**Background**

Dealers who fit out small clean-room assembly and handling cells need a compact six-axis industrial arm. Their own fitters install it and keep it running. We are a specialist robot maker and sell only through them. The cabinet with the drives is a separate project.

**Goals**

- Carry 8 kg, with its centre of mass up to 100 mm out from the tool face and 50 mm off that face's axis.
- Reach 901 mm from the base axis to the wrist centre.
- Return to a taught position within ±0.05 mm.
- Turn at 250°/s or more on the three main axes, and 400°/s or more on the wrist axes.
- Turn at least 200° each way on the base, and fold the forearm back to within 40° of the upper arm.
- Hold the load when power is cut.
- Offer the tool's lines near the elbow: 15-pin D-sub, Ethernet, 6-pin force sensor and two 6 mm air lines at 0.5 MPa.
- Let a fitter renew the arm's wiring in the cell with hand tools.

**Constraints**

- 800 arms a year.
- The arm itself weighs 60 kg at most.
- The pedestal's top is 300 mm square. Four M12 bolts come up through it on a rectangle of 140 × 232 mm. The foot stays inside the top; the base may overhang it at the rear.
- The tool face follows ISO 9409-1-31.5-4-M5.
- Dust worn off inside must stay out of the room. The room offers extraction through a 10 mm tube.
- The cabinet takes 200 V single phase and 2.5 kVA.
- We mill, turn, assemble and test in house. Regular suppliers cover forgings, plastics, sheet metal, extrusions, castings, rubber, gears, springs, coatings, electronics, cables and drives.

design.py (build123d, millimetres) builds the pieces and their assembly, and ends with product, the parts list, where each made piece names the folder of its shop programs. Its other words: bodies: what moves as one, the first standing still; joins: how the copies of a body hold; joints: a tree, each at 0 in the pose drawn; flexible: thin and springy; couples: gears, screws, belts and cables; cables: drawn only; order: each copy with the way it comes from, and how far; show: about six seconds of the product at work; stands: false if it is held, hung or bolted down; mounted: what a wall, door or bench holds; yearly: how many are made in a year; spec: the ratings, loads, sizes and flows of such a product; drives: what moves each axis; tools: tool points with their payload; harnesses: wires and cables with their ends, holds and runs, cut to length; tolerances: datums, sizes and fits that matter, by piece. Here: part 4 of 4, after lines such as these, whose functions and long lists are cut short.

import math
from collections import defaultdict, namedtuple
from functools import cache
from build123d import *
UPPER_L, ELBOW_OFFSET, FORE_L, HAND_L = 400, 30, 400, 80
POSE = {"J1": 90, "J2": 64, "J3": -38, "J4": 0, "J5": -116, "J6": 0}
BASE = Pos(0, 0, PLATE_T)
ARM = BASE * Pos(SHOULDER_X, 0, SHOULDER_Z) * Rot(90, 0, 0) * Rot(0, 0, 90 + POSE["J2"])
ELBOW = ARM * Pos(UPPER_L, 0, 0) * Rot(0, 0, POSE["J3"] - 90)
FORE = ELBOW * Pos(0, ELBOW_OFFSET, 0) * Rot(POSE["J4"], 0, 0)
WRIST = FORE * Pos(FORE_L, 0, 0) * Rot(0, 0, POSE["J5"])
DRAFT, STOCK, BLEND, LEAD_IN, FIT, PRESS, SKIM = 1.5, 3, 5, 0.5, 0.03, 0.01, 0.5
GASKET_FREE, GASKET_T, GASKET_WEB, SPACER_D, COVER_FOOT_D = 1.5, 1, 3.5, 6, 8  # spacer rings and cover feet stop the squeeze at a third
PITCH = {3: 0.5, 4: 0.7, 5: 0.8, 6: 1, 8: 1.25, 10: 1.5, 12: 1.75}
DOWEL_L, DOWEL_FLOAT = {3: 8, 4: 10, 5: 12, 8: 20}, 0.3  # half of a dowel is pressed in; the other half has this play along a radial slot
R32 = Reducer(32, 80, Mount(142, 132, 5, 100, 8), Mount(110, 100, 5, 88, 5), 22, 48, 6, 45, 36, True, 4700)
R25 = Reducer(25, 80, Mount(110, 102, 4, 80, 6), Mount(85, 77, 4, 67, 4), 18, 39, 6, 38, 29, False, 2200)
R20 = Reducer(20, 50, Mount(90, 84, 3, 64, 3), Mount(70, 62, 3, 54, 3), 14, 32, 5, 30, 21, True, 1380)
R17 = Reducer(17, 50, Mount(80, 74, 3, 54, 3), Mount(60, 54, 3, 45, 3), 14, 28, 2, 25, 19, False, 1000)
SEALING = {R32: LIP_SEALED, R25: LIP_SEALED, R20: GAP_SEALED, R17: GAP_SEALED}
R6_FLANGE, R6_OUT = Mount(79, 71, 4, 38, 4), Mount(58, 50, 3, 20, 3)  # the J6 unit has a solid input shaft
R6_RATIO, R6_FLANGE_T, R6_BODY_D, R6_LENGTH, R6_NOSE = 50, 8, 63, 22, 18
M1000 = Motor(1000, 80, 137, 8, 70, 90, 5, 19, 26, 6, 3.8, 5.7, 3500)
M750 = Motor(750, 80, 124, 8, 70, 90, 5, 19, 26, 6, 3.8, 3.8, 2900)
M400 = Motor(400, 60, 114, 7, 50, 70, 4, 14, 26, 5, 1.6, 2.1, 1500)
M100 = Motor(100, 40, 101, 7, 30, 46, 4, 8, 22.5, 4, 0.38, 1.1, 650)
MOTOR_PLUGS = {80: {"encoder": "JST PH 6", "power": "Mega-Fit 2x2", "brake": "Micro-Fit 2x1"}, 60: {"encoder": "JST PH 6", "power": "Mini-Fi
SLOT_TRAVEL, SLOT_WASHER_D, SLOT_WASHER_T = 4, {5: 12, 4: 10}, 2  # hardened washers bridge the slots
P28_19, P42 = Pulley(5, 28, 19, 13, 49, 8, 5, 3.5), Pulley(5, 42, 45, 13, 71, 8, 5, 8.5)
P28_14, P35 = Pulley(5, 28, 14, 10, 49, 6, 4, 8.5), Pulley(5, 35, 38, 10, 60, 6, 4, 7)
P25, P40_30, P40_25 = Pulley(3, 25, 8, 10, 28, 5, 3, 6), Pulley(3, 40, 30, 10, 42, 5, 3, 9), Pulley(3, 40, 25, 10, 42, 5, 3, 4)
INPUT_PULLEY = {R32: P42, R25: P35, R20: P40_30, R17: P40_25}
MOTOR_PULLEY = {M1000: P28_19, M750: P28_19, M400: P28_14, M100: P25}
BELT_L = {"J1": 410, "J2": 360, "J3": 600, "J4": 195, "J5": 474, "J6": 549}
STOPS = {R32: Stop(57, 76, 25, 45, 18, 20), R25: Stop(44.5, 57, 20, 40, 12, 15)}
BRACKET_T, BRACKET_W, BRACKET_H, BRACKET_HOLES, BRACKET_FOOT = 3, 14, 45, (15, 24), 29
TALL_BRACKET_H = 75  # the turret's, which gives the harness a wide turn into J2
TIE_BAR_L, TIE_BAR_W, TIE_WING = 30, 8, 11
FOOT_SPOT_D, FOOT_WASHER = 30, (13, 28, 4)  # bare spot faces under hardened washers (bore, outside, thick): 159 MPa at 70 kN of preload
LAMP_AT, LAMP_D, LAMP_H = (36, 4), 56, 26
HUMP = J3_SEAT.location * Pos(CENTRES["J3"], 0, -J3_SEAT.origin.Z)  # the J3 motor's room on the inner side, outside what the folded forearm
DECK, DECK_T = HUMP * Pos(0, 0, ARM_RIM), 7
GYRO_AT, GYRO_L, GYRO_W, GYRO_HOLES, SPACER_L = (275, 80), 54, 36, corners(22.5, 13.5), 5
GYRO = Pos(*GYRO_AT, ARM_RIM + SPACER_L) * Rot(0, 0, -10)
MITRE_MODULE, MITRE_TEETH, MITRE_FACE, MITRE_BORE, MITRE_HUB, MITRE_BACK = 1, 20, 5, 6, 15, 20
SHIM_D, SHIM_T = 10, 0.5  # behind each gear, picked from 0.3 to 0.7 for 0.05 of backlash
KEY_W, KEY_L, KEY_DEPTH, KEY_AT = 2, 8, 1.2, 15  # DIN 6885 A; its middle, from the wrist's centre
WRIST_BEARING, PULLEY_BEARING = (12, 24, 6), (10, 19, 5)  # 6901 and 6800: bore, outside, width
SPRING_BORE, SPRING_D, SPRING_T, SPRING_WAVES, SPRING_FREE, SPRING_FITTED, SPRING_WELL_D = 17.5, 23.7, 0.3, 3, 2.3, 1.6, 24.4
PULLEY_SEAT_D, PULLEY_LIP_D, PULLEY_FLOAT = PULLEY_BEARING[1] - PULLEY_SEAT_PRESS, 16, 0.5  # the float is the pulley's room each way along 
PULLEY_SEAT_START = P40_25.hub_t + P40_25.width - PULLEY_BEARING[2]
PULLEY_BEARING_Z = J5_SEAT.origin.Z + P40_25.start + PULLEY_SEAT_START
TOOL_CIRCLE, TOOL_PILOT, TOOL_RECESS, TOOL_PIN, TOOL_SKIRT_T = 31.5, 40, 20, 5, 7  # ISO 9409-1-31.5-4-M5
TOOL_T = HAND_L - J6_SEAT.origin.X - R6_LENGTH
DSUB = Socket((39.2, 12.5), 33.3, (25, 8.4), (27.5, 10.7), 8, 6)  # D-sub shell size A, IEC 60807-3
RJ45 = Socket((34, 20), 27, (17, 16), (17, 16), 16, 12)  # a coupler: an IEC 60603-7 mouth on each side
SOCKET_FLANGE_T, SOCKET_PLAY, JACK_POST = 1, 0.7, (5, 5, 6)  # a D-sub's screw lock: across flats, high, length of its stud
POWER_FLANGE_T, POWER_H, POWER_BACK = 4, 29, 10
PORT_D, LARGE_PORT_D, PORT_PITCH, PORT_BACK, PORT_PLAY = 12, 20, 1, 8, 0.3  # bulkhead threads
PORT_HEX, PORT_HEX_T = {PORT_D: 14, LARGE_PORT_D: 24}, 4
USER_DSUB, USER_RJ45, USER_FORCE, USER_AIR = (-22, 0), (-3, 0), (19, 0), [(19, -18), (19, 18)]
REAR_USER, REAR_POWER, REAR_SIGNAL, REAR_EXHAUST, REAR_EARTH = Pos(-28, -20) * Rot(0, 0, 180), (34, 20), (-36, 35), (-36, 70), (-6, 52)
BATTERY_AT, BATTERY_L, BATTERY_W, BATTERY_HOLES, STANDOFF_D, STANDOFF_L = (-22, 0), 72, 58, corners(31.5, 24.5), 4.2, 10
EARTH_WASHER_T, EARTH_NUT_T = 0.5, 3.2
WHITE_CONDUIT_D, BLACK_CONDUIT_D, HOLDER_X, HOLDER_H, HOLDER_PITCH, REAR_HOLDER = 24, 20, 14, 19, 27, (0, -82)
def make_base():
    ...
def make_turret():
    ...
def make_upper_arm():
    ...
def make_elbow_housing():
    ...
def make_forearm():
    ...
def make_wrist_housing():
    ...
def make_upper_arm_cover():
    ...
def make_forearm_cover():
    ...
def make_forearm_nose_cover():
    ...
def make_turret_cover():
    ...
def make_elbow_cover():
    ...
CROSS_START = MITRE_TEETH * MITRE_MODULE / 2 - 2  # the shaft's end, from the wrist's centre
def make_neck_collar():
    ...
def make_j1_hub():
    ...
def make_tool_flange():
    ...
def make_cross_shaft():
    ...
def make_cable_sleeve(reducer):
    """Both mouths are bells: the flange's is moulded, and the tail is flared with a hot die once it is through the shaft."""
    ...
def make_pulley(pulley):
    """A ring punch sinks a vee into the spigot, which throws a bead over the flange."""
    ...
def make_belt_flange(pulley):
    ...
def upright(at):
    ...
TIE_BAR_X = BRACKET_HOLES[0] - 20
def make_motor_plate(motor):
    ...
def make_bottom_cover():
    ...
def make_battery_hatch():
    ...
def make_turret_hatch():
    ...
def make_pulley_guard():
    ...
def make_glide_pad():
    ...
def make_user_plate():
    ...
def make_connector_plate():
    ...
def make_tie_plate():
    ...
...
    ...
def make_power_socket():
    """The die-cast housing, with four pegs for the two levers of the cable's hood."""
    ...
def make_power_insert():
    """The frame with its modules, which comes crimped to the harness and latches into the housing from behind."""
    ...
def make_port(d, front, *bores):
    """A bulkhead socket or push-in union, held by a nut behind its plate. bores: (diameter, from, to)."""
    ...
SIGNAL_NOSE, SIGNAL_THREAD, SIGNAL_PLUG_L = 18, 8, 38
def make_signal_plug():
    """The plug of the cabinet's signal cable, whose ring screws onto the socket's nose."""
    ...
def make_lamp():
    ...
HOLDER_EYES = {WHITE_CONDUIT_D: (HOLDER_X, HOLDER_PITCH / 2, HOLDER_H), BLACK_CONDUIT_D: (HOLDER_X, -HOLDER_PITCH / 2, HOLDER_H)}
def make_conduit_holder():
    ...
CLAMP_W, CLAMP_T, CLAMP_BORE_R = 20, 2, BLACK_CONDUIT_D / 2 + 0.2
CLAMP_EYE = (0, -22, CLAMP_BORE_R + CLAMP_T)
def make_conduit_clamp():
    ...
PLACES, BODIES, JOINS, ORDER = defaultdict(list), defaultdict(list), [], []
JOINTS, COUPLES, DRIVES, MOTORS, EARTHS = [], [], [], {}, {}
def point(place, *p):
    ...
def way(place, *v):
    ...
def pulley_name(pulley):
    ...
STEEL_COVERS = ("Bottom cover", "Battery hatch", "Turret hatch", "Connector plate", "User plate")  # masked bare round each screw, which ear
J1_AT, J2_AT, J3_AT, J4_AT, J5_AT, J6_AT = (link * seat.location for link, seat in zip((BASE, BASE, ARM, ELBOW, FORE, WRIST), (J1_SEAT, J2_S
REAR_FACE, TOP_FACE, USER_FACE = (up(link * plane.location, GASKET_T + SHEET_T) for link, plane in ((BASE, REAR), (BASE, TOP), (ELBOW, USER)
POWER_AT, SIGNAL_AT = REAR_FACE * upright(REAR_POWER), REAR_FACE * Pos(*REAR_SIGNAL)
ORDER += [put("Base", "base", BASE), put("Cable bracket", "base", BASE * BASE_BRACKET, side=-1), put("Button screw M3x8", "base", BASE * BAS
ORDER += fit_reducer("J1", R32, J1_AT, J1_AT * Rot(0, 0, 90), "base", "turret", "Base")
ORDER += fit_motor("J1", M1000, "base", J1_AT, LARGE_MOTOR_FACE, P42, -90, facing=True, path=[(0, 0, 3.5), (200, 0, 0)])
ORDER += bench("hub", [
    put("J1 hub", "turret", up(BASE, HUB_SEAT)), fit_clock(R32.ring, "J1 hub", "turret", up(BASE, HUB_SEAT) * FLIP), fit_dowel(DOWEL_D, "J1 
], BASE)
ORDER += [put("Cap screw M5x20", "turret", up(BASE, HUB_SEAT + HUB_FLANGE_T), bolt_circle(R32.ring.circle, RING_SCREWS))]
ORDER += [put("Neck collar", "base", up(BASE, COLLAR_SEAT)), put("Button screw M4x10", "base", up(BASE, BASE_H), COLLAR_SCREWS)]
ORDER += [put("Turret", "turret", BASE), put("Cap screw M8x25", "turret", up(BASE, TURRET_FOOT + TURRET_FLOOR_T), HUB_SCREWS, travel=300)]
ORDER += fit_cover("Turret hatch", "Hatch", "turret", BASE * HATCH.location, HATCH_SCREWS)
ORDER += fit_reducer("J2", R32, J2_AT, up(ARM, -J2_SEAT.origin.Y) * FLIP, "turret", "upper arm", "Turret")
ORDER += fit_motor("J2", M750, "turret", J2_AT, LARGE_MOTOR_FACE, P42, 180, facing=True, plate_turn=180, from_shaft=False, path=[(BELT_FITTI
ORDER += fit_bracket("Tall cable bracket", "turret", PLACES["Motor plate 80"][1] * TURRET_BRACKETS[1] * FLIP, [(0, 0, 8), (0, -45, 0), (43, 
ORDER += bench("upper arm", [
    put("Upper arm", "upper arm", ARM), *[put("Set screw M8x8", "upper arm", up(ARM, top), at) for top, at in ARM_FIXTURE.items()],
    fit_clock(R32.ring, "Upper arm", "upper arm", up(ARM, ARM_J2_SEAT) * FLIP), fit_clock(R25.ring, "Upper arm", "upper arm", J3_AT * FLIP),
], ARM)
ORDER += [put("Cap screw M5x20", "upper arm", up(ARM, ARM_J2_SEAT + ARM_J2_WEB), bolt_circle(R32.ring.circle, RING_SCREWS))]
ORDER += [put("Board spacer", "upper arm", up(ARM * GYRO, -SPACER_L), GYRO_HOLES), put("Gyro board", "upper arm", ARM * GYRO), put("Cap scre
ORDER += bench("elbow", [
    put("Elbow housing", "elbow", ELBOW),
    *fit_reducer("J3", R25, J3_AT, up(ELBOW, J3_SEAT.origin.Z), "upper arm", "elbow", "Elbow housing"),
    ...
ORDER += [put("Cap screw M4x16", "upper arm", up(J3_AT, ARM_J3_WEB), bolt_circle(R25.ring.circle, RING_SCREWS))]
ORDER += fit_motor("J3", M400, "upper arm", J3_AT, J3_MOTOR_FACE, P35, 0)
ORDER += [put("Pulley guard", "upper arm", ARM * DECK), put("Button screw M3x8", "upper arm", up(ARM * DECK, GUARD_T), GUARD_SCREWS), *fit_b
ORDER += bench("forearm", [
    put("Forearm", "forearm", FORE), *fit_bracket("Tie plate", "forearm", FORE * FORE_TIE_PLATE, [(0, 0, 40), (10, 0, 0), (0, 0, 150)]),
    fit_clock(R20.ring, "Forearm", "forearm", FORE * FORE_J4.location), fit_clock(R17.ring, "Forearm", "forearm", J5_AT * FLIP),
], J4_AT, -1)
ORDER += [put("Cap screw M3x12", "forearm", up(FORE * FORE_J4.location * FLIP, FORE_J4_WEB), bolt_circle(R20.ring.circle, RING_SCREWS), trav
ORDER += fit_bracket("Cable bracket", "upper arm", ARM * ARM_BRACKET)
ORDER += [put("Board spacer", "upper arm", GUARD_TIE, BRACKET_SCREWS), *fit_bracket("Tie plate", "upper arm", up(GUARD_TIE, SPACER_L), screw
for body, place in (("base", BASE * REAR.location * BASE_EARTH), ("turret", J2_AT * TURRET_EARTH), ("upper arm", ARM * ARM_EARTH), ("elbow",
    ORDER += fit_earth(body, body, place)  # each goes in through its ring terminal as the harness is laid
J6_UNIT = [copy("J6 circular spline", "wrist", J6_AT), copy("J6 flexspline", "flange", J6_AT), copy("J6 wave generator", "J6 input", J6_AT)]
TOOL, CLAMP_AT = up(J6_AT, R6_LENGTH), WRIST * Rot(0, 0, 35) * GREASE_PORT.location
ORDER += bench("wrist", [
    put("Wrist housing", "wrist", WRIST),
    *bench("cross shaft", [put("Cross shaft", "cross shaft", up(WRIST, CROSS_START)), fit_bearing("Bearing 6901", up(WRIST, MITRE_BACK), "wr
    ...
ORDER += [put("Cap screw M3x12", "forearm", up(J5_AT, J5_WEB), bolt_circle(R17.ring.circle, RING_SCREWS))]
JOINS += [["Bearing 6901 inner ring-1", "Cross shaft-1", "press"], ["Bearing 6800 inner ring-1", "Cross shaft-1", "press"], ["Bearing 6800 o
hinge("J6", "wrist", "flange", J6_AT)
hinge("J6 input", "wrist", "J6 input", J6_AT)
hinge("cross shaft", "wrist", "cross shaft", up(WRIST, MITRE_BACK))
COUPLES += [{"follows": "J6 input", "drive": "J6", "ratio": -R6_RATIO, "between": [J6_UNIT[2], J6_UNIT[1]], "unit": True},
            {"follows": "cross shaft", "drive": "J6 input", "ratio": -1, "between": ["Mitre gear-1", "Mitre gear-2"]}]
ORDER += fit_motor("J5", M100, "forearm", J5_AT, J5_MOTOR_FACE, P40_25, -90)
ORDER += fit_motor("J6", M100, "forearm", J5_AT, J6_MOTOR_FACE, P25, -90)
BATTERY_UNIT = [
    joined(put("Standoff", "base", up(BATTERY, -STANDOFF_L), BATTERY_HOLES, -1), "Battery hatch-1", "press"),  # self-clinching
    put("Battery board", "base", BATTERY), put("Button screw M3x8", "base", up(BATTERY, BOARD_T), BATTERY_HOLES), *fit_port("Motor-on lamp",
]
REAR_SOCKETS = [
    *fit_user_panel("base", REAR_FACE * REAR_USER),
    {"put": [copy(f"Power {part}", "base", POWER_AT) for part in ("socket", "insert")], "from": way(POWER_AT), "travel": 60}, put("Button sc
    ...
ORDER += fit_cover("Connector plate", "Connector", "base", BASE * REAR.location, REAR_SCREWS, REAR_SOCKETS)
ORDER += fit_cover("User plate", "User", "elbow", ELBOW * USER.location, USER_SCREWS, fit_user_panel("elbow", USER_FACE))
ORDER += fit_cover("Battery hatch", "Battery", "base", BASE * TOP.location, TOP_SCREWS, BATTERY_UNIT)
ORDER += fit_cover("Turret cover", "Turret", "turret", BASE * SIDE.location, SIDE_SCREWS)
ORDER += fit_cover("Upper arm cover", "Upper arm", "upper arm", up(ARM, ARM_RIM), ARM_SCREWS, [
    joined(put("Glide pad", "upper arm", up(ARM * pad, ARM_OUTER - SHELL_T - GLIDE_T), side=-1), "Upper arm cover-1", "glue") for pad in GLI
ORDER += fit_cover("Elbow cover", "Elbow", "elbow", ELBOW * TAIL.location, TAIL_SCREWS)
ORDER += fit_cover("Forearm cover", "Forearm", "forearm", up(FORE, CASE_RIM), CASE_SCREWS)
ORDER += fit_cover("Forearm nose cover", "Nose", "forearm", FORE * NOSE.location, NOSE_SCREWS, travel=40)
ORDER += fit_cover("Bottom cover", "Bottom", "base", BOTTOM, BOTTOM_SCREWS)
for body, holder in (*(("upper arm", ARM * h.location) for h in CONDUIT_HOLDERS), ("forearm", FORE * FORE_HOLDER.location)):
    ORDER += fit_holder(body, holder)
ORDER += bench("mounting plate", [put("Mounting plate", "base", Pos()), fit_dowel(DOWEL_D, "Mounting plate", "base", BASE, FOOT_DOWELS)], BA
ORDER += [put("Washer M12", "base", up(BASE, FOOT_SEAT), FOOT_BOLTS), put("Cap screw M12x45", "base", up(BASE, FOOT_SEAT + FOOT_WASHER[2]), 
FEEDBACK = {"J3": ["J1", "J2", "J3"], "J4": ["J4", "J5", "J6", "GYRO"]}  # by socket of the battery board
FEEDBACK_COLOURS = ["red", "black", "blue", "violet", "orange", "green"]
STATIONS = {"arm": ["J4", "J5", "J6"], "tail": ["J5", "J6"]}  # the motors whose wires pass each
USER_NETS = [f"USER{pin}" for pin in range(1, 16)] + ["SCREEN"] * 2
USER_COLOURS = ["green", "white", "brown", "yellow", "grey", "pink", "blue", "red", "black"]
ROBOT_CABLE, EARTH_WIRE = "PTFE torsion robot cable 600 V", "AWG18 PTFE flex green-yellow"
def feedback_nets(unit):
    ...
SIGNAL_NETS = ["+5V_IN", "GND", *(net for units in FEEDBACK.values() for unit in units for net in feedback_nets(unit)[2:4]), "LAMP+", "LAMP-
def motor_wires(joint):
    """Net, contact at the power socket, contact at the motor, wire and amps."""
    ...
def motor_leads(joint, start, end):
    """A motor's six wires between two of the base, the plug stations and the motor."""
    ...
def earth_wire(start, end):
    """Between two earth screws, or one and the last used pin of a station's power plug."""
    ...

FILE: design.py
def feedback_plug(unit, at):
    """The plug that takes a unit's six feedback wires at a place, and the number of pins before them."""
    if at == "base":
        return next((f"battery {socket}", 6 * units.index(unit)) for socket, units in FEEDBACK.items() if unit in units)
    if at in STATIONS:
        return f"{at} encoders", 6 * STATIONS[at].index(unit)
    return f"{unit} encoder" if at == "motor" else at, 0


def feedback_wires(unit, start, end, pins=(1, 2, 5)):
    (a, before_a), (b, before_b) = feedback_plug(unit, start), feedback_plug(unit, end)
    return [[feedback_nets(unit)[pin - 1], f"{a}.{before_a + pin}", f"{b}.{before_b + pin}", f"AWG26 PTFE flex 600 V {FEEDBACK_COLOURS[pin - 1]}", 0.08] for pin in pins]


def feedback_pair(unit, start, end):
    """The data pair and its drain wire."""
    (a, before_a), (b, before_b) = feedback_plug(unit, start), feedback_plug(unit, end)
    cores = [[feedback_nets(unit)[pin - 1], str(before_a + pin), str(before_b + pin), FEEDBACK_COLOURS[pin - 1], 0.02] for pin in (3, 4, 6)]
    return {"kind": f"2x0.08 screened twisted-pair {ROBOT_CABLE}", "d": 3.5, "from": a, "to": b, "cores": cores}


def user_cables(start, end):
    def cable(line, kind, d, cores=()):
        listed = [[net, str(pin), str(pin), colour, amps] for (net, pin, amps), colour in zip(cores, USER_COLOURS)]
        return {"kind": kind, "d": d, "from": f"{start} {line}", "to": f"{end} {line}", **({"cores": listed} if cores else {})}

    return [*[cable("D-sub", f"8x0.08 screened {ROBOT_CABLE}", 4.6, [(USER_NETS[pin - 1], pin, int(pin < 16)) for pin in pins]) for pins in ((16, *range(1, 9)), (17, *range(9, 16)))],
            cable("RJ45", "8x0.05 Cat5e PTFE torsion robot cable", 3.8),
            cable("force", f"6x0.08 screened {ROBOT_CABLE}", 4.3, [(f"FORCE{pin}", pin, 0.1) for pin in range(1, 7)]),  # its screen joins the plugs' shells by a spare pin at the station
            *[cable(f"air {k}", "PU hose 6x4", 6) for k in (1, 2)]]


def behind(copy_name, place, back, by="solder", **more):
    """The wired side of a panel socket."""
    return {"on": copy_name, "by": by, "at": point(place, 0, 0, -back), "out": way(place, 0, 0, -1), "row": way(place, 1, 0, 0), **more}


def contacts(place, back, columns, rows, pitch):
    return {str(1 + c + columns * r): point(place, (c - (columns - 1) / 2) * pitch, (r - (rows - 1) / 2) * pitch, -back) for r in range(rows) for c in range(columns)}


def dsub_end(number):
    """Eight solder cups in one row, seven in the other, and three places on the shell."""
    place, cups = PLACES["D-sub socket"][number - 1], [(c - (count - 1) / 2, row) for count, row in ((8, -0.5), (7, 0.5), (3, 1.7)) for c in range(count)]
    return behind(f"D-sub socket-{number}", place, DSUB.back, pins={str(k): point(place, 2.74 * x, 2.84 * y, -DSUB.back) for k, (x, y) in enumerate(cups, 1)})


def inline(plug, body, place, side, mate, after):
    """One half of an inline pair, its wires leaving along side times z."""
    return {"by": plug, "body": body, "at": point(place, 0, 0, 0), "out": way(place, 0, 0, side), "row": way(place, 1, 0, 0), "mates": mate, "after": after}


USER_TAIL = {"base": (Pos(-30, 0, -30) * Rot(0, 90, 0) * Rot(-60, 0, 0), 48), "elbow": (Pos(0, -2, -32) * Rot(-25, 0, 0), 22)}  # where a D-sub's short tail has its plug, and its free length
USER_PANELS = {"base": (1, REAR_FACE * REAR_USER, "Connector"), "elbow": (2, USER_FACE, "User")}


def user_plug(body, side, mate):
    _, place, plate = USER_PANELS[body]
    return inline("DF11 2x9", body, place * upright(USER_DSUB) * USER_TAIL[body][0], side, mate, f"@{plate.lower()} plate")


def user_ends(body, **more):
    number, place, plate = USER_PANELS[body]
    return {f"{body} D-sub": user_plug(body, -1, f"{plate} tail.plug"),
            f"{body} RJ45": behind(f"RJ45 coupler-{number}", place * upright(USER_RJ45), RJ45.back, "RJ45", **more),
            f"{body} force": behind(f"Force sensor coupler-{number}", place * Pos(*USER_FORCE), PORT_BACK, "M8 6", **more),
            **{f"{body} air {k}": behind(f"Air fitting-{2 * number - 2 + k}", place * Pos(*at), PORT_BACK, "fitting", **more) for k, at in enumerate(USER_AIR, 1)}}


def motor_ends(joint):
    motor, name, case = MOTORS[joint]
    return {f"{joint} {use}": {"on": name, "by": plug, "at": point(case, *motor_socket(motor, use)), "out": way(case, 1, 0, 0), "row": way(case, 0, 1, 0), "keyed": f"label {joint}"}
            for use, plug in MOTOR_PLUGS[motor.frame].items()}


# The J3 motor's sockets end up deep in its room, so it gets two leads on the bench, whose plugs lie on the deck: plug, place, free length, way up
J3_LEADS = {"power": ("Mini-Fit 2x3", Pos(88, -18, 10) * Rot(90, 90, 0), 150, [(46, 2, 70), (57, 0, 125)]),
            "encoder": ("JST SM 6", Pos(-2, -34, 10) * Rot(90, -90, 0), 185, [(44, -12, 60), (56, -9, 130)])}


def j3_plug(use, side, mate):
    return inline(J3_LEADS[use][0], "upper arm", ARM * DECK * J3_LEADS[use][1], side, mate, EARTHS["forearm"][0])


def tie(piece, number, at, along=(0, 1, 0)):
    place = PLACES[piece][number - 1]
    return {"tie": f"{piece}-{number}", "at": point(place, *at), "along": way(place, *along)}


def lead(frame, *points):
    return [point(frame, *p) for p in points]


# Each station's pairs: plug, place across the bundle, and turn. The bundle runs along the station's z, away from the base
STATION_AT = {"arm": ("upper arm", ARM * Pos(124, 1, 174) * Rot(0, 0, 8) * Rot(0, 105, 90)), "tail": ("elbow", ELBOW * Pos(-80, 46, 0) * Rot(-90, 0, 90))}
STATION_PLUGS = {
    "arm": {"power": ("Micro-Fit 2x10", (12, 0), 90), "encoders": ("DF11 2x9", (-3, -10), 0), "D-sub": ("DF11 2x10", (-4, 10), 0), "RJ45": ("RJ45", (0, 0), 0),
            "force": ("DF11 2x4", (-10, 0), 90), "air 1": ("fitting", (-19, -7), 0), "air 2": ("fitting", (-20, 4), 0)},  # the hoses part at straight push-in unions, which are left off
    "tail": {"power": ("Micro-Fit 2x7", (0, -5), 0), "encoders": ("DF11 2x6", (0, 5), 0)},
}
LAID_AFTER = EARTHS["forearm"][0]
COVERS = {"power": {}, "encoder": {"cover": "grey braid"}}  # where an encoder has single wires, its data pair is twisted, and a tinned copper braid on the drain wire screens them


def station_ends(station, side, mates, *lines):
    body, place = STATION_AT[station]
    return {f"{station} {line}": inline(plug, body, place * Pos(*at) * Rot(0, 0, turn), side, f"{mates}.{station} {line}", LAID_AFTER)
            for line, (plug, at, turn) in STATION_PLUGS[station].items() if line in lines or not lines}


def earth_ends(*names):
    return {f"{name} earth": {"on": screw, "by": "ring M4", "at": point(place, 0, 0, 0), "out": way(place, 1, 0, 0), "row": way(place)} for name, (screw, place) in EARTHS.items() if name in names}


def forearm_section(name, line, use, side, wires):
    """From the elbow's station through J4 to the wrist's motors, with length to plug these outside their bay."""
    earth = ["forearm"] * (use == "power")
    return {
        "name": name,
        "after": LAID_AFTER,
        "ends": {**station_ends("tail", 1, "Elbow", line), **earth_ends(*earth), **{f"{joint} {use}": motor_ends(joint)[f"{joint} {use}"] for joint in STATIONS["tail"]}},
        "holds": {"tail": tie("Cable bracket", 2, (-3, 2.6 * side, BRACKET_H - 10), (0, 0, 1)), "forearm": tie("Tie plate", 3, (TIE_BAR_X + 2.6 * side, TIE_WING, 6))},
        "runs": [
            {"via": [f"tail {line}", 95, *lead(ELBOW, (-62, 68, -3 * side)), "tail", 220, *lead(FORE, (22, 0, -2.6 * side), (92, 0, -2.6 * side), (124, 10, -20)), "forearm"], **COVERS[use]},
            *[{"via": [f"{joint} {use}", 175, *lead(FORE, (x + 12, 30, -48), (x, -8, -52)), "forearm"], **COVERS[use]} for joint, x in (("J5", 205), ("J6", 180))],
            *[[f"{link} earth", 60, "forearm"] for link in earth],
        ],
        "wires": wires,
    }


USER_LINES = ["D-sub", "RJ45", "force", "air 1", "air 2"]
BASE_SECTION = {"J1": "motor", "J2": "motor", "J3": "motor", "GYRO": "gyro", **dict.fromkeys(STATIONS["arm"], "arm")}  # where each unit's wires leave a section
ELBOW_SECTION = {"J4": "motor", **dict.fromkeys(STATIONS["tail"], "tail")}
HARNESSES = [{
    "name": "Base",
    "after": LAID_AFTER,
    "ends": {
        "power": behind("Power socket-1", POWER_AT, POWER_BACK, "heavy-duty 38", drawn="Power insert-1"),
        **earth_ends("plate", "base", "turret", "upper arm"),
        **{f"battery {socket}": {"board": "Battery board-1", "ref": socket} for socket in FEEDBACK},
        "gyro": {"board": "Gyro board-1", "ref": "J1", "out": way(ARM * GYRO, -1, 0, 0)},
        **user_ends("base"),
        **motor_ends("J1"),
        **motor_ends("J2"),
        **{f"J3 {use}": j3_plug(use, 1, f"J3 {use} lead.plug") for use in J3_LEADS},
        **station_ends("arm", -1, "Elbow"),
    },
    "holds": {
        "rear": {"at": point(BASE, 68, 106, 92), "along": [0, 0.9, 0.44]},
        "base": tie("Cable bracket", 1, (14, TIE_WING, BRACKET_H)),
        "turret": tie("Tall cable bracket", 1, (14, -TIE_WING, TALL_BRACKET_H)),
        "shoulder": tie("Cable bracket", 3, (13.5, -TIE_WING, BRACKET_H)),
        "deck": tie("Tie plate", 2, (TIE_BAR_X, TIE_WING, 7.5)),
    },
    "runs": [
        *[[f"base {line}", length, "rear"] for line, length in zip(USER_LINES, (120, 100, 78, 110, 142))],
        {"via": ["power", 185, *lead(BASE, (0, 174, 135), (55, 160, 120)), "rear"], "cover": "ties"},
        ["plate earth", 95, "power"],
        ["base earth", 115, "rear"],
        ["turret earth", 135, *lead(J2_AT, (40, 62, 45)), "turret"],
        ["upper arm earth", 125, *lead(ARM, (58, 58, 156), (92, 30, 176)), "shoulder"],
        {"via": ["battery J3", 245, *lead(BASE, (-10, 176, 190), (45, 168, 145)), "rear"], "cover": "ties"},
        {"via": ["battery J4", 230, *lead(BASE, (15, 176, 195), (55, 164, 150)), "rear"], "cover": "ties"},
        {"via": ["rear", 76, "base"], "cover": "braid"},
        ["J1 power", 45, "rear"],
        ["J1 brake", 40, "rear"],
        ["J1 encoder", 115, *lead(BASE, (72, 132, 56), (72, 142, 90)), "rear"],
        {"via": ["base", 722, *lead(BASE, (54, -40, 50), (8, -82, 40), (-44, -66, 38), (-48, -20, 50), (-14, 2, 90), (3, 3, 150), (0, 0, 265), (-4, 0, 310), (-24, 14, 360), (-26, 28, 404)), "turret"], "cover": "braid"},
        ["J2 power", 88, "turret"],
        ["J2 brake", 88, "turret"],
        ["J2 encoder", 112, "turret"],
        ["turret", 375, *lead(BASE, (46, 40, 492), (80, 32, 508), (106, 0, 496)), *lead(ARM, (0, 0, 50), (0, 0, 106), (10, 0, 144), (39, 0, 173)), "shoulder"],
        ["shoulder", 88, "deck"],
        ["J3 power", 100, "shoulder"],
        ["J3 encoder", 145, *lead(ARM, (200, 30, 156), (228, 50, 156)), "deck"],
        ["gyro", 135, "deck"],
        *[[f"arm {line}", length, "shoulder"] for line, length in zip(STATION_PLUGS["arm"], (43, 45, 46, 25, 46, 55, 55))],
    ],
    "wires": [
        *[wire for joint in POSE for wire in motor_leads(joint, "base", BASE_SECTION[joint])],
        *[wire for unit, end in BASE_SECTION.items() for wire in feedback_wires(unit, "base", end)],
        ["PE", "power.37", "plate earth.1", "AWG16 PTFE green-yellow"],  # 37 and 38 are the frame's two earth terminals, which make first and break last
        ["PE", "power.38", "base earth.1", "AWG16 PTFE green-yellow"],
        earth_wire("base", "turret"), earth_wire("turret", "upper arm"), earth_wire("upper arm", "arm"),  # a ring that takes two wires is the 2.5 mm2 size
    ],
    "cables": [*[feedback_pair(unit, "base", end) for unit, end in BASE_SECTION.items()], *user_cables("base", "arm")],
}, {
    "name": "Elbow",
    "after": LAID_AFTER,
    "ends": {
        **station_ends("arm", 1, "Base"),
        **earth_ends("elbow"),
        **user_ends("elbow", after="Elbow gasket-1"),
        **motor_ends("J4"),
        **station_ends("tail", -1, "Forearm power", "power"),
        **station_ends("tail", -1, "Forearm signals", "encoders"),
    },
    "holds": {"arm": tie("Tie plate", 4, (TIE_BAR_X, -TIE_WING, 12)), "elbow": tie("Tie plate", 1, (TIE_BAR_X, TIE_WING, 12))},
    "runs": [
        *[[f"arm {line}", length, "arm"] for line, length in zip(STATION_PLUGS["arm"], (46, 52, 51, 30, 52, 61, 61))],
        ["arm", 395, *lead(ARM, (208, 45, 170), (252, 61, 179), (298, 60, 185), (335, 45, 186), (362, 28, 179), (383, 13, 161), (397, 2, 134), (403, -1, 100)), "elbow"],
        *[[f"elbow {line}", length, "elbow"] for line, length in zip(USER_LINES, (82, 80, 60, 102, 88))],
        ["elbow earth", 95, "elbow"],
        ["J4 power", 90, "elbow"],
        ["J4 encoder", 145, "elbow"],
        ["tail power", 110, *lead(ELBOW, (-25, 12, 4), (-60, 16, 4)), "elbow"],
        ["tail encoders", 125, *lead(ELBOW, (-25, 12, 0), (-66, 16, 0)), "elbow"],
    ],
    "wires": [*[wire for joint, end in ELBOW_SECTION.items() for wire in motor_leads(joint, "arm", end) + feedback_wires(joint, "arm", end)], earth_wire("arm", "elbow"), earth_wire("elbow", "tail")],
    "cables": [*[feedback_pair(joint, "arm", end) for joint, end in ELBOW_SECTION.items()], *user_cables("arm", "elbow")],
}]
HARNESSES += [
    forearm_section("Forearm power", "power", "power", 1, [*(wire for joint in STATIONS["tail"] for wire in motor_leads(joint, "tail", "motor")), earth_wire("tail", "forearm")]),
    forearm_section("Forearm signals", "encoders", "encoder", -1, [wire for joint in STATIONS["tail"] for wire in feedback_wires(joint, "tail", "motor", range(1, 7))]),
]
HARNESSES += [*({
    "name": f"{plate} tail",
    "after": f"D-sub socket-{number}",
    "ends": {"socket": dsub_end(number), "plug": user_plug(body, 1, f"{body.capitalize()}.{body} D-sub")},
    "runs": [["socket", USER_TAIL[body][1], "plug"]],
    "wires": [[net, f"plug.{pin}", f"socket.{pin}", "AWG26 PTFE 600 V grey", int(net != "SCREEN")] for pin, net in enumerate(USER_NETS, 1)],
} for body, (number, _, plate) in USER_PANELS.items()), *({
    "name": f"J3 {use} lead",
    "after": "Motor plate 60-1",
    "ends": {use: motor_ends("J3")[f"J3 {use}"], "plug": j3_plug(use, -1, f"Base.J3 {use}")},
    "runs": [{"via": [use, length, *lead(ARM * HUMP, *points), "plug"], **COVERS[use]}],
    "wires": [[net, f"plug.{pin}", contact, wire, amps] for pin, (net, _, contact, wire, amps) in enumerate(motor_wires("J3"), 1)] if use == "power" else feedback_wires("J3", "plug", use, range(1, 7)),
} for use, (_, _, length, points) in J3_LEADS.items()), {
    "name": "Signal lead",
    "after": "Signal socket-1",
    "ends": {"socket": behind("Signal socket-1", SIGNAL_AT, PORT_BACK, pins=contacts(SIGNAL_AT, PORT_BACK, 5, 4, 2.8)), "board": {"board": "Battery board-1", "ref": "J1"}},
    "runs": [["socket", 148, *lead(BASE, (20, 172, 172), (-12, 160, 208)), "board"]],
    "cables": [{"kind": "10x2x0.08 screened twisted-pair cable", "d": 6.3, "from": "socket", "to": "board",
                "cores": [[net, str(pin), str(pin), FEEDBACK_COLOURS[(pin - 1) % 6], 0.5 if pin < 3 else 0.02] for pin, net in enumerate(SIGNAL_NETS, 1)]}],
}, {
    "name": "Lamp",
    "after": "Motor-on lamp-1",
    "ends": {"board": {"board": "Battery board-1", "ref": "J2"}, "lamp": behind("Motor-on lamp-1", TOP_FACE * Pos(*LAMP_AT), PORT_BACK, "lead")},
    "runs": [["board", 50, "lamp"]],
    "wires": [["LAMP+", "board.1", "lamp.1", "AWG26 yellow", 0.02], ["LAMP-", "board.2", "lamp.2", "AWG26 grey", 0.02]],
}]


def eye(number, body, d, sense=1):
    place = PLACES["Conduit holder"][number - 1]
    return [body, point(place, *HOLDER_EYES[d]), way(place, sense, 0, 0)]


def through(body, frame, at, along):
    return [body, point(frame, *at), way(frame, *along)]


# The installer's two conduits for the tool's lines, which go with the tool, and the signal cable and Ethernet lead at the base
CONDUITS = [
    {"d": WHITE_CONDUIT_D, "finish": "white plastic", "through": [
        through("base", BASE, (98, 238, -16), (0.5, 0, 1)), through("base", BASE, (105, 234, 38), (-1, 0, 0.6)), eye(1, "base", WHITE_CONDUIT_D),
        through("base", BASE, (-165, 130, 65), (-0.5, -1, 0.2)), through("base", BASE, (-181, -40, 162), (0.6, -0.6, 0.7)),
        through("turret", BASE, (5, -138, 296), (0.78, -0.03, 0.62)), through("upper arm", ARM, (-32, 128, 140), (0.2, -1, 0)), eye(2, "upper arm", WHITE_CONDUIT_D, -1),
        through("upper arm", ARM, (70, 165, 139), (1, 0.75, 0)), through("upper arm", ARM, (185, 204, 138), (1, 0, 0)), through("upper arm", ARM, (320, 174, 137), (1, -0.5, 0)),
        eye(3, "upper arm", WHITE_CONDUIT_D, -1), through("elbow", ELBOW, (-150, 60, 60), (0.1, 1, -0.6)), through("elbow", ELBOW, (-30, 150, -22), (1, -0.15, -0.1)), eye(4, "forearm", WHITE_CONDUIT_D)]},
    {"d": BLACK_CONDUIT_D, "finish": "black plastic", "through": [
        through("base", BASE, (62, 232, -18), (0, 0, 1)), eye(1, "base", BLACK_CONDUIT_D),
        through("base", BASE, (-140, 130, 44), (-0.4, -1, 0.2)), through("base", BASE, (-146, -38, 150), (0.5, -0.7, 0.7)),
        through("turret", BASE, (-62, -114, 228), (0.75, -0.25, 0.62)), through("turret", BASE, (12, -114, 284), (0.75, -0.05, 0.66)), through("upper arm", ARM, (-26, 124, 113), (0.2, -1, 0)), eye(2, "upper arm", BLACK_CONDUIT_D, -1),
        through("upper arm", ARM, (160, 137, 112), (1, 0.17, 0)), through("upper arm", ARM, (300, 148, 110), (1, -0.12, 0)),
        eye(3, "upper arm", BLACK_CONDUIT_D, -1), through("elbow", ELBOW, (-124, 55, 55), (0.1, 1, -0.6)), through("elbow", ELBOW, (-20, 132, 2), (1, -0.08, -0.05)), eye(4, "forearm", BLACK_CONDUIT_D),
        through("forearm", FORE, (270, 64, -25), (1, -0.15, -0.2)), through("wrist", WRIST, (-44, -12, -36), (0.45, 1, 0)),
        *[through("wrist", CLAMP_AT * Pos(side * (CLAMP_W / 2 + 2), 0), CLAMP_EYE, (1, 0, 0)) for side in (-1, 1)]]},
    {"d": 8, "finish": "black rubber", "through": [
        through("base", SIGNAL_AT, (0, 0, SIGNAL_PLUG_L), (0, 0, 1)), through("base", BASE, (48, 278, 116), (0.4, 0.2, -1)),
        through("base", BASE, (60, 284, 60), (0, 0, -1)), through("base", BASE, (42, 276, -24), (-0.3, 0, -1))]},
    {"d": 6.5, "finish": "green plastic", "through": [
        through("base", PLACES["RJ45 coupler"][0], (0, 0, 2), (0, 0, 1)), through("base", BASE, (83, 264, 97), (1, 0, -0.5)),
        through("base", BASE, (103, 266, 56), (0, 0, -1)), through("base", BASE, (68, 266, -24), (-0.5, 0, -1))]},
]


# ================================================================ assembly and product
def placed(piece, shape):
    return [place * shape for place in PLACES[piece]]


if __name__ == "__main__":
    assembly = Compound(children=[
        *placed("Mounting plate", make_mounting_plate()),  # Mounting plate
        *placed("Base", make_base()),  # Base
        *placed("Neck collar", make_neck_collar()),  # Neck collar
        *placed("J1 hub", make_j1_hub()),  # J1 hub
        *placed("Turret", make_turret()),  # Turret
        *placed("Upper arm", make_upper_arm()),  # Upper arm
        *placed("Elbow housing", make_elbow_housing()),  # Elbow housing
        *placed("Forearm", make_forearm()),  # Forearm
        *placed("Wrist housing", make_wrist_housing()),  # Wrist housing
        *placed("Cross shaft", make_cross_shaft()),  # Cross shaft
        *placed("Tool flange", make_tool_flange()),  # Tool flange
        *placed("Turret cover", make_turret_cover()),  # Turret cover
        *placed("Upper arm cover", make_upper_arm_cover()),  # Upper arm cover
        *placed("Elbow cover", make_elbow_cover()),  # Elbow cover
        *placed("Forearm cover", make_forearm_cover()),  # Forearm cover
        *placed("Forearm nose cover", make_forearm_nose_cover()),  # Forearm nose cover
        *placed("Bottom cover", make_bottom_cover()),  # Bottom cover
        *placed("Battery hatch", make_battery_hatch()),  # Battery hatch
        *placed("Turret hatch", make_turret_hatch()),  # Turret hatch
        *placed("Connector plate", make_connector_plate()),  # Connector plate
        *placed("User plate", make_user_plate()),  # User plate
        *placed("Cable bracket", make_cable_bracket()),  # Cable bracket
        *placed("Tall cable bracket", make_cable_bracket(TALL_BRACKET_H)),  # Tall cable bracket
        *placed("Tie plate", make_tie_plate()),  # Tie plate
        *placed("Pulley guard", make_pulley_guard()),  # Pulley guard
        *placed("Glide pad", make_glide_pad()),  # Glide pad
        *placed("J2 stop block", make_stop_block(R32)),  # J2 stop block
        *placed("J3 stop block", make_stop_block(R25)),  # J3 stop block
        *placed("J2 stop pad", make_stop_pad(R32)),  # J2 stop pad
        *placed("J3 stop pad", make_stop_pad(R25)),  # J3 stop pad
        *placed("Battery board", make_battery_board()),  # Battery board
        *placed("Gyro board", make_gyro_board()),  # Gyro board
        *placed("Bottom gasket", make_gasket("bottom")),  # Bottom gasket
        *placed("Battery gasket", make_gasket("battery")),  # Battery gasket
        *placed("Connector gasket", make_gasket("connector")),  # Connector gasket
        *placed("Hatch gasket", make_gasket("hatch")),  # Hatch gasket
        *placed("Turret gasket", make_gasket("turret")),  # Turret gasket
        *placed("Upper arm gasket", make_gasket("upper arm")),  # Upper arm gasket
        *placed("Elbow gasket", make_gasket("elbow")),  # Elbow gasket
        *placed("User gasket", make_gasket("user")),  # User gasket
        *placed("Forearm gasket", make_gasket("forearm")),  # Forearm gasket
        *placed("Nose gasket", make_gasket("nose")),  # Nose gasket
        *placed("Motor plate 80", make_motor_plate(M750)),  # Motor plate 80
        *placed("Motor plate 60", make_motor_plate(M400)),  # Motor plate 60
        *placed("Motor plate 40", make_motor_plate(M100)),  # Motor plate 40
        *placed("Cable sleeve 32", make_cable_sleeve(R32)),  # Cable sleeve 32
        *placed("Cable sleeve 25", make_cable_sleeve(R25)),  # Cable sleeve 25
        *placed("Cable sleeve 20", make_cable_sleeve(R20)),  # Cable sleeve 20
        *placed("Pulley 5M 28 teeth bore 19", make_pulley(P28_19)),  # Pulley 5M 28 teeth bore 19
        *placed("Pulley 5M 28 teeth bore 14", make_pulley(P28_14)),  # Pulley 5M 28 teeth bore 14
        *placed("Pulley 5M 42 teeth bore 45", make_pulley(P42)),  # Pulley 5M 42 teeth bore 45
        *placed("Pulley 5M 35 teeth bore 38", make_pulley(P35)),  # Pulley 5M 35 teeth bore 38
        *placed("Pulley 3M 25 teeth bore 8", make_pulley(P25)),  # Pulley 3M 25 teeth bore 8
        *placed("Pulley 3M 40 teeth bore 30", make_pulley(P40_30)),  # Pulley 3M 40 teeth bore 30
        *placed("Pulley 3M 40 teeth bore 25", make_pulley(P40_25)),  # Pulley 3M 40 teeth bore 25
        *placed("Belt flange 5M 42 teeth", make_belt_flange(P42)),  # Belt flange 5M 42 teeth
        *placed("Belt flange 5M 35 teeth", make_belt_flange(P35)),  # Belt flange 5M 35 teeth
        *placed("Belt flange 5M 28 teeth", make_belt_flange(P28_19)),  # Belt flange 5M 28 teeth
        *placed("Belt flange 3M 40 teeth", make_belt_flange(P40_30)),  # Belt flange 3M 40 teeth
        *placed("Belt flange 3M 25 teeth", make_belt_flange(P25)),  # Belt flange 3M 25 teeth

        *placed("Size 32 flexspline", make_flexspline(R32)),  # Size 32 flexspline
        *placed("Size 32 circular spline", make_circular_spline(R32)),  # Size 32 circular spline
        *placed("Size 32 wave generator", make_wave_generator(R32)),  # Size 32 wave generator
        *placed("Size 25 flexspline", make_flexspline(R25)),  # Size 25 flexspline
        *placed("Size 25 circular spline", make_circular_spline(R25)),  # Size 25 circular spline
        *placed("Size 25 wave generator", make_wave_generator(R25)),  # Size 25 wave generator
        *placed("Size 20 flexspline", make_flexspline(R20)),  # Size 20 flexspline
        *placed("Size 20 circular spline", make_circular_spline(R20)),  # Size 20 circular spline
        *placed("Size 20 wave generator", make_wave_generator(R20)),  # Size 20 wave generator
        *placed("Size 17 flexspline", make_flexspline(R17)),  # Size 17 flexspline
        *placed("Size 17 circular spline", make_circular_spline(R17)),  # Size 17 circular spline
        *placed("Size 17 wave generator", make_wave_generator(R17)),  # Size 17 wave generator
        *placed("J6 flexspline", make_j6_flexspline()),  # J6 flexspline
        *placed("J6 circular spline", make_j6_circular_spline()),  # J6 circular spline
        *placed("J6 wave generator", make_j6_wave_generator()),  # J6 wave generator
        *placed("Motor 1000 W", make_motor(M1000)),  # Motor 1000 W
        *placed("Rotor 1000 W", make_rotor(M1000)),  # Rotor 1000 W
        *placed("Motor 750 W", make_motor(M750)),  # Motor 750 W
        *placed("Rotor 750 W", make_rotor(M750)),  # Rotor 750 W
        *placed("Motor 400 W", make_motor(M400)),  # Motor 400 W
        *placed("Rotor 400 W", make_rotor(M400)),  # Rotor 400 W
        *placed("Motor 100 W", make_motor(M100)),  # Motor 100 W
        *placed("Rotor 100 W", make_rotor(M100)),  # Rotor 100 W
        *placed("J1 belt", make_belt("J1", P28_19, P42)),  # J1 belt
        *placed("J2 belt", make_belt("J2", P28_19, P42)),  # J2 belt
        *placed("J3 belt", make_belt("J3", P28_14, P35)),  # J3 belt
        *placed("J4 belt", make_belt("J4", P25, P40_30)),  # J4 belt
        *placed("J5 belt", make_belt("J5", P25, P40_25)),  # J5 belt
        *placed("J6 belt", make_belt("J6", P25, P25)),  # J6 belt
        *placed("Mitre gear", make_mitre_gear()),  # Mitre gear
        *placed("Bearing 6901 inner ring", make_bearing_ring(WRIST_BEARING, False)),  # Bearing 6901 inner ring
        *placed("Bearing 6901 outer ring", make_bearing_ring(WRIST_BEARING, True)),  # Bearing 6901 outer ring
        *placed("Bearing 6800 inner ring", make_bearing_ring(PULLEY_BEARING, False)),  # Bearing 6800 inner ring
        *placed("Bearing 6800 outer ring", make_bearing_ring(PULLEY_BEARING, True)),  # Bearing 6800 outer ring
        *placed("Wave spring", make_wave_spring()),  # Wave spring
        *placed("Key 2x2x8", make_key()),  # Key 2x2x8
        *placed("Gear shim", make_ring(MITRE_BORE, SHIM_D, SHIM_T)),  # Gear shim
        *placed("Dowel 8x45", make_dowel(8, STOPS[R32].dowel_l)),  # Dowel 8x45
        *placed("Dowel 6x40", make_dowel(6, STOPS[R25].dowel_l)),  # Dowel 6x40
        *placed("Dowel 8x20", make_dowel(8)),  # Dowel 8x20
        *placed("Dowel 5x12", make_dowel(5)),  # Dowel 5x12
        *placed("Dowel 4x10", make_dowel(4)),  # Dowel 4x10
        *placed("Dowel 3x8", make_dowel(3)),  # Dowel 3x8
        *placed("Power socket", make_power_socket()),  # Power socket
        *placed("Power insert", make_power_insert()),  # Power insert
        *placed("Signal socket", make_port(LARGE_PORT_D, SIGNAL_NOSE, (16, 2, SIGNAL_NOSE))),  # Signal socket
        *placed("Signal plug", make_signal_plug()),  # Signal plug
        *placed("D-sub socket", make_socket(DSUB)),  # D-sub socket
        *placed("Jack post", make_jack_post()),  # Jack post
        *placed("RJ45 coupler", make_socket(RJ45)),  # RJ45 coupler
        *placed("Force sensor coupler", make_port(PORT_D, 10, (8, 2, 10), (8, -PORT_BACK, 0))),  # Force sensor coupler
        *placed("Air fitting", make_port(PORT_D, 20, (6, -PORT_BACK, 20))),  # Air fitting
        *placed("Exhaust fitting", make_port(LARGE_PORT_D, 32, (10, -PORT_BACK, 32))),  # Exhaust fitting
        *placed("Panel nut M12", make_nut(PORT_D, PORT_HEX[PORT_D], PORT_HEX_T)),  # Panel nut M12
        *placed("Panel nut M20", make_nut(LARGE_PORT_D, PORT_HEX[LARGE_PORT_D], PORT_HEX_T)),  # Panel nut M20
        *placed("Motor-on lamp", make_lamp()),  # Motor-on lamp
        *placed("Conduit holder", make_conduit_holder()),  # Conduit holder
        *placed("Conduit clamp", make_conduit_clamp()),  # Conduit clamp
        *placed("Standoff", make_ring(3, STANDOFF_D, STANDOFF_L)),  # Standoff
        *placed("Spacer ring", make_ring(4.2, SPACER_D, GASKET_T)),  # Spacer ring
        *placed("Board spacer", make_ring(3.2, SPACER_D, SPACER_L)),  # Board spacer
        *placed("Slot washer M5", make_ring(5.3, SLOT_WASHER_D[5], SLOT_WASHER_T)),  # Slot washer M5
        *placed("Slot washer M4", make_ring(4.3, SLOT_WASHER_D[4], SLOT_WASHER_T)),  # Slot washer M4
        *placed("Washer M12", make_ring(*FOOT_WASHER)),  # Washer M12
        *placed("Cap screw M12x45", make_screw(12, 45)),  # Cap screw M12x45
        *placed("Cap screw M8x25", make_screw(8, 25)),  # Cap screw M8x25
        *placed("Cap screw M8x12", make_screw(8, 12)),  # Cap screw M8x12
        *placed("Cap screw M5x40", make_screw(5, 40)),  # Cap screw M5x40
        *placed("Cap screw M5x30", make_screw(5, 30)),  # Cap screw M5x30
        *placed("Cap screw M5x20", make_screw(5, 20)),  # Cap screw M5x20
        *placed("Cap screw M5x16", make_screw(5, 16)),  # Cap screw M5x16
        *placed("Cap screw M4x35", make_screw(4, 35)),  # Cap screw M4x35
        *placed("Cap screw M4x25", make_screw(4, 25)),  # Cap screw M4x25
        *placed("Cap screw M4x16", make_screw(4, 16)),  # Cap screw M4x16
        *placed("Cap screw M4x12", make_screw(4, 12)),  # Cap screw M4x12
        *placed("Cap screw M3x20", make_screw(3, 20)),  # Cap screw M3x20
        *placed("Cap screw M3x12", make_screw(3, 12)),  # Cap screw M3x12
        *placed("Button screw M4x10", make_screw(4, 10, True)),  # Button screw M4x10
        *placed("Button screw M3x10", make_screw(3, 10, True)),  # Button screw M3x10
        *placed("Button screw M3x8", make_screw(3, 8, True)),  # Button screw M3x8
        *placed("Button screw M3x6", make_screw(3, 6, True)),  # Button screw M3x6
        *placed("Earth screw", make_screw(4, 8, True)),  # Earth screw
        *placed("Earth stud", make_screw(4, 16, True)),  # Earth stud
        *placed("Earth nut", make_nut(4, 7, EARTH_NUT_T)),  # Earth nut
        *placed("Thin nut M5", make_nut(5, 8, 2.5)),  # Thin nut M5
        *placed("Earth lock washer", make_ring(4.3, 8, EARTH_WASHER_T)),  # Earth lock washer
        *placed("Set screw M8x8", make_set_screw(8)),  # Set screw M8x8
        *placed("Set screw M5x8", make_set_screw(5)),  # Set screw M5x8
        *placed("Set screw M4x8", make_set_screw(4)),  # Set screw M4x8
        *placed("Set screw M3x5", make_set_screw(3)),  # Set screw M3x5
    ])


def made(material, finish, *names, **more):
    return {name: {"folder": name.lower().replace(" ", "_"), "material": material, "finish": finish, **more} for name in names}


def named(word):
    return [name for name in PLACES if word in name]


def bought_reducer(reducer):
    unit = f"strain wave reducer, size {reducer.size}, ratio {reducer.ratio}, hollow shaft, crossed roller bearing, SHG type with faces to order, {SEALING[reducer]}"
    parts = (("flexspline", 0.45, reducer_threads(reducer, False)), ("circular spline", 0.4, reducer_threads(reducer, True)), ("wave generator", 0.15, []))
    return {f"Size {reducer.size} {part}": {"bought": unit, "finish": "steel", "grams": share * reducer.grams, "threads": threads} for part, share, threads in parts}


def bought_motor(motor):
    unit = f"AC servo motor {motor.watts} W 200 V, {motor.frame} frame, with 24 V brake {motor.brake} N m and 17-bit absolute encoder with hold-up capacitor"
    return {f"Motor {motor.watts} W": {"bought": unit, "finish": "black paint", "grams": 0.8 * motor.grams}, f"Rotor {motor.watts} W": {"bought": unit, "finish": "steel", "grams": 0.2 * motor.grams}}


def bulkhead(name, d, finish, grams, *more):
    return {"bought": name, "finish": finish, "grams": grams, "threads": [thread(d, *ends, male=True, pitch=PORT_PITCH) for ends in ((0, -PORT_BACK), *more)]}


J6_REDUCER = f"strain wave reducer, size 17, ratio {R6_RATIO}, input shaft, sealed, with crossed roller bearing, CSG type with faces to order"
POWER_INLET = "heavy-duty connector size 16B: metal bulkhead housing for a two-lever hood, rear-fit frame with leading PE, crimp modules 4 x 40 A 830 V, 20 x 16 A 500 V and 12 x 10 A 250 V"
# The nylon patch runs all round, so it also closes a cover screw's hole, and it is safe on ABS
SCREW_KINDS = {"Cap screw": ("ISO4762", "12.9 thread lock"), "Button screw": ("ISO7380", "nylon patch"), "Set screw": ("ISO4026", "thread lock")}
product = {
    "name": "Six-axis compact industrial robot arm",
    "yearly": 800,
    "pieces": {
        **made("aluminium A356", "white paint", "Base", "Turret", "Upper arm", "Elbow housing", "Forearm"),  # all castings come from the foundry as T6, and stay bare inside
        **made("aluminium A356", "#1c2a80 paint", "Wrist housing"),
        **made("ABS", "white plastic", "Turret cover", "Upper arm cover", "Elbow cover", "Forearm cover", "Forearm nose cover"),
        **made("mild steel S235", "white paint", "Mounting plate", *STEEL_COVERS),
        **made("mild steel S235", "zinc steel", *named("Motor plate"), *named("stop block"), "Pulley guard"),
        **made("structural steel S355", "zinc steel", "Cable bracket", "Tall cable bracket", "Tie plate"),
        **made("aluminium 6061-T6", "white paint", "Neck collar"),
        **made("aluminium 6061-T6", "aluminium", *named("teeth bore"), set=True),
        **made("aluminium 5052-H32", "aluminium", *named("Belt flange")),
        **made("steel C45", "blackened steel", "J1 hub"),
        **made("steel C45", "nickel", "Tool flange"),
        **made("alloy steel 42CrMo4", "blackened steel", "Cross shaft"),
        **made("acetal (POM)", "white plastic", *named("Cable sleeve"), set=True),
        **made("PET", "white plastic", "Glide pad"),
        **made("foam", "grey rubber", *named("gasket")),  # closed-cell EPDM
        **made("rubber NBR", "black rubber", *named("stop pad")),
        **made("FR4", "green plastic", "Battery board", "Gyro board"),
        **{name: part for reducer in INPUT_PULLEY for name, part in bought_reducer(reducer).items()},
        "J6 circular spline": {"bought": J6_REDUCER, "finish": "steel", "grams": 420},
        "J6 flexspline": {"bought": J6_REDUCER, "finish": "steel", "grams": 240, "threads": j6_output_threads()},
        "J6 wave generator": {"bought": J6_REDUCER, "finish": "steel", "grams": 80},
        **{name: part for motor in MOTOR_PULLEY for name, part in bought_motor(motor).items()},
        **{f"{joint} belt": {"bought": f"toothed belt HTD {BELT_L[joint]}-{MOTOR_PULLEY[motor].pitch}M, {belt_width(MOTOR_PULLEY[motor])} mm wide, glass cord", "material": "rubber CR", "finish": "black rubber"}
           for joint, (motor, *_) in MOTORS.items()},
        "Mitre gear": {"bought": f"mitre bevel gear, module {MITRE_MODULE}, {MITRE_TEETH} teeth, with keyway, case-hardened steel 58 HRC", "finish": "blackened steel", "grams": 17,
                       "threads": [{"male": False, "d": 3, "pitch": PITCH[3], "from": point(MITRE_SCREW, 0, 0, MITRE_HUB / 2), "to": point(MITRE_SCREW, 0, 0, MITRE_BORE / 2)}]},
        **{name: {"bought": "BEARING 6901"} for name in named("Bearing 6901")},  # both bearings are 2RS, drawn without balls and seals
        **{name: {"bought": "deep groove ball bearing 6800 2RS, {} x {} x {}, C5 clearance".format(*PULLEY_BEARING), "finish": "steel", "grams": 2.5} for name in named("Bearing 6800")},
        "Wave spring": {"bought": f"wave spring washer for a {WRIST_BEARING[1]} mm bearing, {SPRING_BORE} x {SPRING_D} x {SPRING_T}, free height {SPRING_FREE}, 60 N at {SPRING_FITTED}", "finish": "steel", "grams": 0.5, "flexible": True},
        "Key 2x2x8": {"bought": f"parallel key DIN 6885 A {KEY_W} x {KEY_W} x {KEY_L}", "finish": "steel", "grams": 0.2},
        "Gear shim": {"bought": f"steel shim ring {MITRE_BORE} x {SHIM_D} x {SHIM_T}", "finish": "steel", "grams": 0.2},
        **{f"Dowel {d}x{length}": {"bought": f"ISO2338 {d}x{length}"} for d, length in DOWEL_L.items()},
        "Dowel 8x45": {"bought": "hardened dowel pin ISO 8734, 8 m6 x 45", "finish": "steel", "grams": 18},
        "Dowel 6x40": {"bought": "hardened dowel pin ISO 8734, 6 m6 x 40", "finish": "steel", "grams": 9},
        "Power socket": {"bought": POWER_INLET, "finish": "grey paint", "material": "aluminium A380", "grams": 110},
        "Power insert": {"bought": POWER_INLET, "finish": "grey plastic", "material": "PC", "grams": 120},
        "Signal socket": bulkhead("round screened panel socket, 19 pins, M20 x 1", LARGE_PORT_D, "nickel", 35, (SIGNAL_NOSE - SIGNAL_THREAD, SIGNAL_NOSE)),
        "Signal plug": {"bought": "round screened cable plug, 19 pins, M20 x 1", "finish": "black plastic", "grams": 30, "threads": [thread(LARGE_PORT_D, SIGNAL_NOSE - SIGNAL_THREAD, SIGNAL_NOSE, pitch=PORT_PITCH)]},
        "D-sub socket": {"bought": "D-sub 15 panel socket", "finish": "nickel", "grams": 10},
        "Jack post": {"bought": "D-sub screw lock M3", "finish": "nickel", "grams": 1, "threads": [thread(3, 0, -JACK_POST[2], male=True)]},
        "Air fitting": bulkhead("push-in bulkhead union for 6 mm tube, M12 x 1", PORT_D, "nickel", 12),
        "Exhaust fitting": bulkhead("push-in bulkhead union for 10 mm tube, M20 x 1", LARGE_PORT_D, "nickel", 35),
        "RJ45 coupler": {"bought": "RJ45 panel coupler", "finish": "black plastic", "grams": 14},
        "Force sensor coupler": bulkhead("panel feed-through for M8 plugs, 6 pins, M12 x 1", PORT_D, "nickel", 14),
        **{f"Panel nut M{d}": {"bought": f"brass panel nut M{d} x {PORT_PITCH}, {across} across flats", "finish": "nickel", "material": "brass C360", "threads": [thread(d, 0, PORT_HEX_T, pitch=PORT_PITCH)]}
           for d, across in PORT_HEX.items()},
        "Motor-on lamp": bulkhead("LED dome lamp 24 V 0.5 W", PORT_D, "white plastic", 45),
        "Conduit holder": {"bought": "double conduit holder, PA6", "finish": "black plastic", "grams": 14},
        "Conduit clamp": {"bought": f"rubber-lined P-clip DIN 3016, {BLACK_CONDUIT_D} x {CLAMP_W}", "finish": "zinc steel", "grams": 22},
        "Standoff": {"bought": f"STANDOFF M3x{STANDOFF_L}"},
        "Spacer ring": {"bought": f"steel spacer ring 4.2 x {SPACER_D} x {GASKET_T}", "finish": "zinc steel", "grams": 0.1},
        "Board spacer": {"bought": f"brass spacer 3.2 x {SPACER_D} x {SPACER_L}", "finish": "nickel", "grams": 0.9},
        **{f"Slot washer M{d}": {"bought": f"hardened washer {d + 0.3} x {across} x {SLOT_WASHER_T}, 45 HRC", "finish": "blackened steel", "material": "steel C45"} for d, across in SLOT_WASHER_D.items()},
        "Thin nut M5": {"bought": "ISO4035 M5"},
        "Earth nut": {"bought": "ISO4032 M4"},
        "Washer M12": {"bought": "hardened washer {} x {} x {}, 45 HRC".format(*FOOT_WASHER), "finish": "blackened steel", "material": "steel C45"},
        "Earth lock washer": {"bought": "serrated lock washer DIN 6798 A4.3", "finish": "zinc steel", "grams": 0.2},
        "Earth screw": {"bought": "ISO7380 M4x8"},
        "Earth stud": {"bought": "ISO7380 M4x16"},
        **{name: {"bought": f"{standard} {name.split()[2]} {lock}", "finish": "blackened steel"} for kind, (standard, lock) in SCREW_KINDS.items() for name in named(kind)},
    },
    "bodies": BODIES,
    "joins": JOINS,
    "joints": JOINTS,
    "couples": COUPLES,
    "drives": sorted(DRIVES, key=lambda drive: drive["joint"]),
    "tools": [{"on": "Tool flange-1", "at": point(WRIST, HAND_L, 0, 0), "payload_kg": 8}],
    "tolerances": {"Tool flange": {"general": "ISO 2768-mK", "datums": [[R6_OUT.circle / 2, 0, 0], [0, TOOL_RECESS / 2, 2]], "features": [
        {"at": [0, TOOL_RECESS / 2, TOOL_T - 3], "size": "H7", "ra": 0.8}, {"at": [0, TOOL_PILOT / 2, TOOL_T - 3], "size": "h8", "ra": 0.8},
        {"at": [TOOL_CIRCLE / 2, 0, TOOL_T - 3], "size": "H7", "position": 0.05}]},
        pulley_name(P40_25): {"general": "ISO 2768-mK", "features": [  # the P7 bearing seat, drawn at the middle of its band
            {"at": [0, -PULLEY_SEAT_D / 2, PULLEY_SEAT_START + PULLEY_BEARING[2] / 2], "size": [-0.01, 0.01], "ra": 0.8}]},
        "Cross shaft": {"general": "ISO 2768-mK", "features": [  # k6 bearing seats
            {"at": [0, -(bore + PRESS) / 2, z + width / 2 - CROSS_START], "size": [-0.009, 0], "ra": 0.4} for (bore, _, width), z in ((WRIST_BEARING, MITRE_BACK), (PULLEY_BEARING, PULLEY_BEARING_Z))]}},
    "harnesses": HARNESSES,
    "cables": CONDUITS,
    "order": ORDER,
    "show": [
        {"move": {"J2": -75, "J3": 45, "J5": 30}, "seconds": 1.2},
        {"move": {"J2": -112, "J3": 28, "J5": 84, "J6": 90}, "seconds": 0.9},
        {"move": {"J1": -90, "J2": -70, "J3": 60, "J4": 90, "J5": 170, "J6": -90}, "seconds": 1.3},
        {"move": {"J1": -170, "J2": -112, "J3": 28, "J4": 0, "J5": 84, "J6": -270}, "seconds": 1.3},
        {"move": {"J1": 0, "J2": 0, "J3": 0, "J5": 0, "J6": 0}, "seconds": 1.6},
    ],
    "stands": False,
    "mounted": ["Mounting plate-1"],
    "spec": {"grams": 52000 + 17000, "volts": 200, "watts": 2500},  # the arm's 52 kg and the mounting plate; the watts are the cabinet's 2.5 kVA
}
